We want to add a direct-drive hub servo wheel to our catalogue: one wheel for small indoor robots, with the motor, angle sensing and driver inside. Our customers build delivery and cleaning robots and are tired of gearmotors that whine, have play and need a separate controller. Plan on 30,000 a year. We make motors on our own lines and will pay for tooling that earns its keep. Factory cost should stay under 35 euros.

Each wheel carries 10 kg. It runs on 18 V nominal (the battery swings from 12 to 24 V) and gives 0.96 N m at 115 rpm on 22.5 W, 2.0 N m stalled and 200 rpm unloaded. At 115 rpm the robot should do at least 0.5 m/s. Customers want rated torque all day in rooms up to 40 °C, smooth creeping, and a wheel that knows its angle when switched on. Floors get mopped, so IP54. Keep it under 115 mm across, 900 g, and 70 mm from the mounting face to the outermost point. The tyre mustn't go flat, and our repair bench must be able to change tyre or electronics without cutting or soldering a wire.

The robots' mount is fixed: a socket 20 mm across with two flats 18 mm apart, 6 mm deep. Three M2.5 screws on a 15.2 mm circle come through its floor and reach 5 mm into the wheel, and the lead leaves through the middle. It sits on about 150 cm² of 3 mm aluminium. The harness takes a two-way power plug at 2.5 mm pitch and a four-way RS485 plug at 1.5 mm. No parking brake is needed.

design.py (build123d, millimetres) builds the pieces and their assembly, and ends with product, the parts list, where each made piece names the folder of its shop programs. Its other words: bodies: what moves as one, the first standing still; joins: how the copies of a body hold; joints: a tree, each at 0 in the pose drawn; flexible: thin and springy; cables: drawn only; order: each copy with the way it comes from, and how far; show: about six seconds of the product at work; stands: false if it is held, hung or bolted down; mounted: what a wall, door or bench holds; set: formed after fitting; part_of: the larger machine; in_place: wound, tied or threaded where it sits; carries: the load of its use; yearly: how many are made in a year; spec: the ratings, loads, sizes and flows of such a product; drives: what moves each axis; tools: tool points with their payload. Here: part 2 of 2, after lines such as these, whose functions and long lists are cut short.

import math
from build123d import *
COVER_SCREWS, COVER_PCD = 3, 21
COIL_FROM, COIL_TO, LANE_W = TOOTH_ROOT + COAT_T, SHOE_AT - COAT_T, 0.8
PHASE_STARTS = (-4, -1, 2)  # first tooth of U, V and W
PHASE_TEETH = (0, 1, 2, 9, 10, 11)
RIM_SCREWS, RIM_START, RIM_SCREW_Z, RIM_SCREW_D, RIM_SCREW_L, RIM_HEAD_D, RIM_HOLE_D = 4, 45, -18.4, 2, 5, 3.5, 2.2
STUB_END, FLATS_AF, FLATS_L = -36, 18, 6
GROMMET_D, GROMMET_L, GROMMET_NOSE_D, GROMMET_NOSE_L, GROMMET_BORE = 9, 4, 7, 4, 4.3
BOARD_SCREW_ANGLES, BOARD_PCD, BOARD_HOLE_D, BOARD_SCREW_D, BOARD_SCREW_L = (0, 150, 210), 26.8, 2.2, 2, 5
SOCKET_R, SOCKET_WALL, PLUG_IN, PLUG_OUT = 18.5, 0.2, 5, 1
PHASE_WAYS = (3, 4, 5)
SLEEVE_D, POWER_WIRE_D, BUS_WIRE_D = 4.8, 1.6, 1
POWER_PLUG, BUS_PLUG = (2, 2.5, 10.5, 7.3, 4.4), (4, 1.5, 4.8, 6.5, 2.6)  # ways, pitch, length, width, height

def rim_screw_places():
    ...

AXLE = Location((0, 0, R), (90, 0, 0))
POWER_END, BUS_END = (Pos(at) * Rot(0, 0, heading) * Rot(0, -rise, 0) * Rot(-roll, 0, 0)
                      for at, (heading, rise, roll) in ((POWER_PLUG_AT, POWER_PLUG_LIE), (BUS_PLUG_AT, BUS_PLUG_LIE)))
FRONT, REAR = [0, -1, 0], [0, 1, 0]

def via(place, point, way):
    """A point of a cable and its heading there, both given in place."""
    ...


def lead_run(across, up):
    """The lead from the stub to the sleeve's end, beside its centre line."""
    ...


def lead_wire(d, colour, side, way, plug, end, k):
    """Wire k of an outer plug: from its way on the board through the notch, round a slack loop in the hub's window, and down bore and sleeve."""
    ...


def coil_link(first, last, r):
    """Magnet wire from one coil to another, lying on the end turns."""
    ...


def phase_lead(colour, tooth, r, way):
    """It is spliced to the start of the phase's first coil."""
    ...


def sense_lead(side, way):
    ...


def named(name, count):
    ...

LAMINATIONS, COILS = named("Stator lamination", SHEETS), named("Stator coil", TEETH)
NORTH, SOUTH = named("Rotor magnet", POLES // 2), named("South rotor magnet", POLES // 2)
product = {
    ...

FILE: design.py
    # Rails: VM, 18 V (12 to 24 V), 1.25 A rated and 2.4 A at most stalled, from the vehicle by the power plug, the red and black wires, socket J1 and
    #        the 3 A fuse F1; D1 clamps it at 42 V at most, and all that is on it bears 50 V or more;
    #        +12V, under 10 mA, from regulator U2, for the gate drivers; +3V3, 100 mA, from converter U3, for controller, sensors and bus.
    # Motor: half-bridges Q1 to Q6 (60 V, 12 A) with gate drivers U4 to U6, by three leads into socket J2.
    # Encoder: Hall sensors U10 and U11 under the ring's 20-pole track, and U12 and U13 under its 2-pole track: absolute over a turn.
    # Thermistor: two leads into J2, read by controller U1, which cuts the current from 80 C; at 120 C comparator U14 resets U1, and all gates go low.
    # Bus: RS485 transceiver U9, socket J1, four thin wires (ground, A, B, spare) and the bus plug.
    # There is no brake, fan or stop button: the bridges brake the wheel, and the vehicle's stop switch cuts VM. Where the supply takes no
    #        braking current, U14 trips at 26.4 V and the low sides short the winding, which takes the heat.
    "cables": [
        {"d": SLEEVE_D, "finish": "#202024 rubber", "through": [via(AXLE, (0, 0, STUB_END + GROMMET_L), (0, 0, -1)), *lead_run(0, 0)]},
        *[lead_wire(POWER_WIRE_D, colour, 1, way, POWER_PLUG, POWER_END, k) for k, (colour, way) in enumerate((("red", 2), ("black", 3)))],
        *[lead_wire(BUS_WIRE_D, colour, -1, way, BUS_PLUG, BUS_END, k)
          for k, (colour, way) in enumerate((("black", 0), ("#d9794f", 1), ("#7a3b2a", 4), ("red", 5)))],
        *[phase_lead(colour, start, r, way) for colour, start, r, way in zip(("yellow", "green", "blue"), PHASE_STARTS, (23, 21.5, 20), PHASE_WAYS)],
        *[coil_link(start + a, start + b, COIL_FROM + 1.5 + lane) for lane, start in enumerate(PHASE_STARTS) for a, b in zip(PHASE_TEETH, PHASE_TEETH[1:])],
        *[coil_link(a + PHASE_TEETH[-1], b + PHASE_TEETH[-1], COIL_FROM + 4.5) for a, b in zip(PHASE_STARTS, PHASE_STARTS[1:])],  # star point
        sense_lead(-1, 0), sense_lead(1, 1),
    ],
    "order": [
        {"put": ["Hub-1"]},
        {"put": ["Spring pin-1"], "from": REAR, "travel": 30},
        # the lead's wires go in at the window and out through the stub before they get their sleeve and outer housings;
        # a straight needle fills the bore from the stub's open end, and sleeve and grommet are slid into the wet sealant
        {"put": ["Potting-1"], "in_place": "poured"},
        {"put": ["Grommet-1"], "from": REAR, "travel": 10},
        {"group": "wound core", "steps": [
            {"put": LAMINATIONS[:1]},
            *[{"put": [sheet], "from": FRONT, "travel": 5} for sheet in LAMINATIONS[1:]],
            {"put": ["Slot insulation-1"], "in_place": "poured"},  # sprayed on as powder and fused
            *[{"put": [wound], "in_place": "wound"} for wound in COILS],
            {"put": ["Thermistor-1"], "from": REAR, "travel": 10}]},
        {"put": ["@wound core"], "from": FRONT, "travel": 35},
        {"group": "driver", "steps": [
            {"put": ["Driver board-1"]},
            {"put": named("Board socket", 2), "from": REAR, "travel": 10}]},
        {"put": ["@driver"], "from": REAR, "travel": 30},  # both plugs stand up through its notches
        {"put": named("Board screw", len(BOARD_SCREW_ANGLES)), "from": REAR, "travel": 35},
        {"put": ["Board plug-1"], "path": [[0, 0, -PLUG_IN - 0.2], [0, 30, 0]]},
        {"put": ["Board plug-2"], "path": [[0, 0, PLUG_IN + 0.2], [0, 30, 0]]},
        {"put": ["Wave washer-1"], "from": FRONT, "travel": 15},
        {"group": "rotor", "steps": [
            {"put": ["Rotor cup-1"]},
            {"put": ["Bearing seat-1"], "from": REAR, "travel": 55},
            {"put": ["Front bearing inner ring-1", "Front bearing outer ring-1"], "from": REAR, "travel": 45},
            {"put": ["Magnet cage-1"], "from": REAR, "travel": 40},
            {"put": NORTH, "from": REAR, "travel": 40},
            {"put": SOUTH, "from": REAR, "travel": 40}]},
        # the guide rod centres the rotor before the magnets reach the core, and a press holds it back by the seat's three threads
        {"put": ["@rotor"], "from": FRONT, "travel": 50},
        {"put": ["Bung-1"], "from": FRONT, "travel": 10},
        {"group": "end shield", "steps": [
            {"put": ["Rear cover-1"]},
            {"put": ["Rear bearing inner ring-1", "Rear bearing outer ring-1"], "from": FRONT, "travel": 15},
            {"put": ["Encoder ring-1"], "from": FRONT, "travel": 10},
            {"put": ["O-ring-1"], "from": FRONT, "travel": 10},
            {"put": ["Spring pin-2"], "from": [1, 0, 0], "travel": 12},
            {"put": ["Shaft seal-1"], "from": REAR, "travel": 10}]},
        {"put": ["@end shield"], "from": REAR, "travel": 35},  # a thin sleeve leads the seal's lips over the stub's flats
        *[{"put": [screw], "from": via(AXLE * place, (0, 0, 0), (0, 0, 1))[2], "travel": 12}
          for screw, place in zip(named("Rim screw", RIM_SCREWS), rim_screw_places())],
        {"put": ["Tyre-1"], "from": FRONT, "travel": 55},
        {"put": ["Front cover-1"], "from": FRONT, "travel": 15},
        {"put": named("Cover screw", COVER_SCREWS), "from": FRONT, "travel": 12},
        {"put": ["Bus plug-1"], "from": FRONT, "travel": 30},
        {"put": ["Power plug-1"], "from": [1, 0, 0], "travel": 30},
    ],
    "show": [{"move": {"wheel": 90}, "seconds": 0.8}, {"move": {"wheel": 0}, "seconds": 0.8},
             {"move": {"wheel": 1380}, "seconds": 2, "steady": True}, {"move": {"wheel": 0}, "seconds": 2.4}],
    "stands": False,
    "mounted": ["Hub-1"],
    "part_of": "mobile robot",
    "spec": {"grams": 840, "volts": 18, "watts": 22.5, "ip": 54, "mates": [["Hub-1", "PCD 15.2"]],
             "loads": [{"joint": "wheel", "newton_metres": 2.0}]},
}
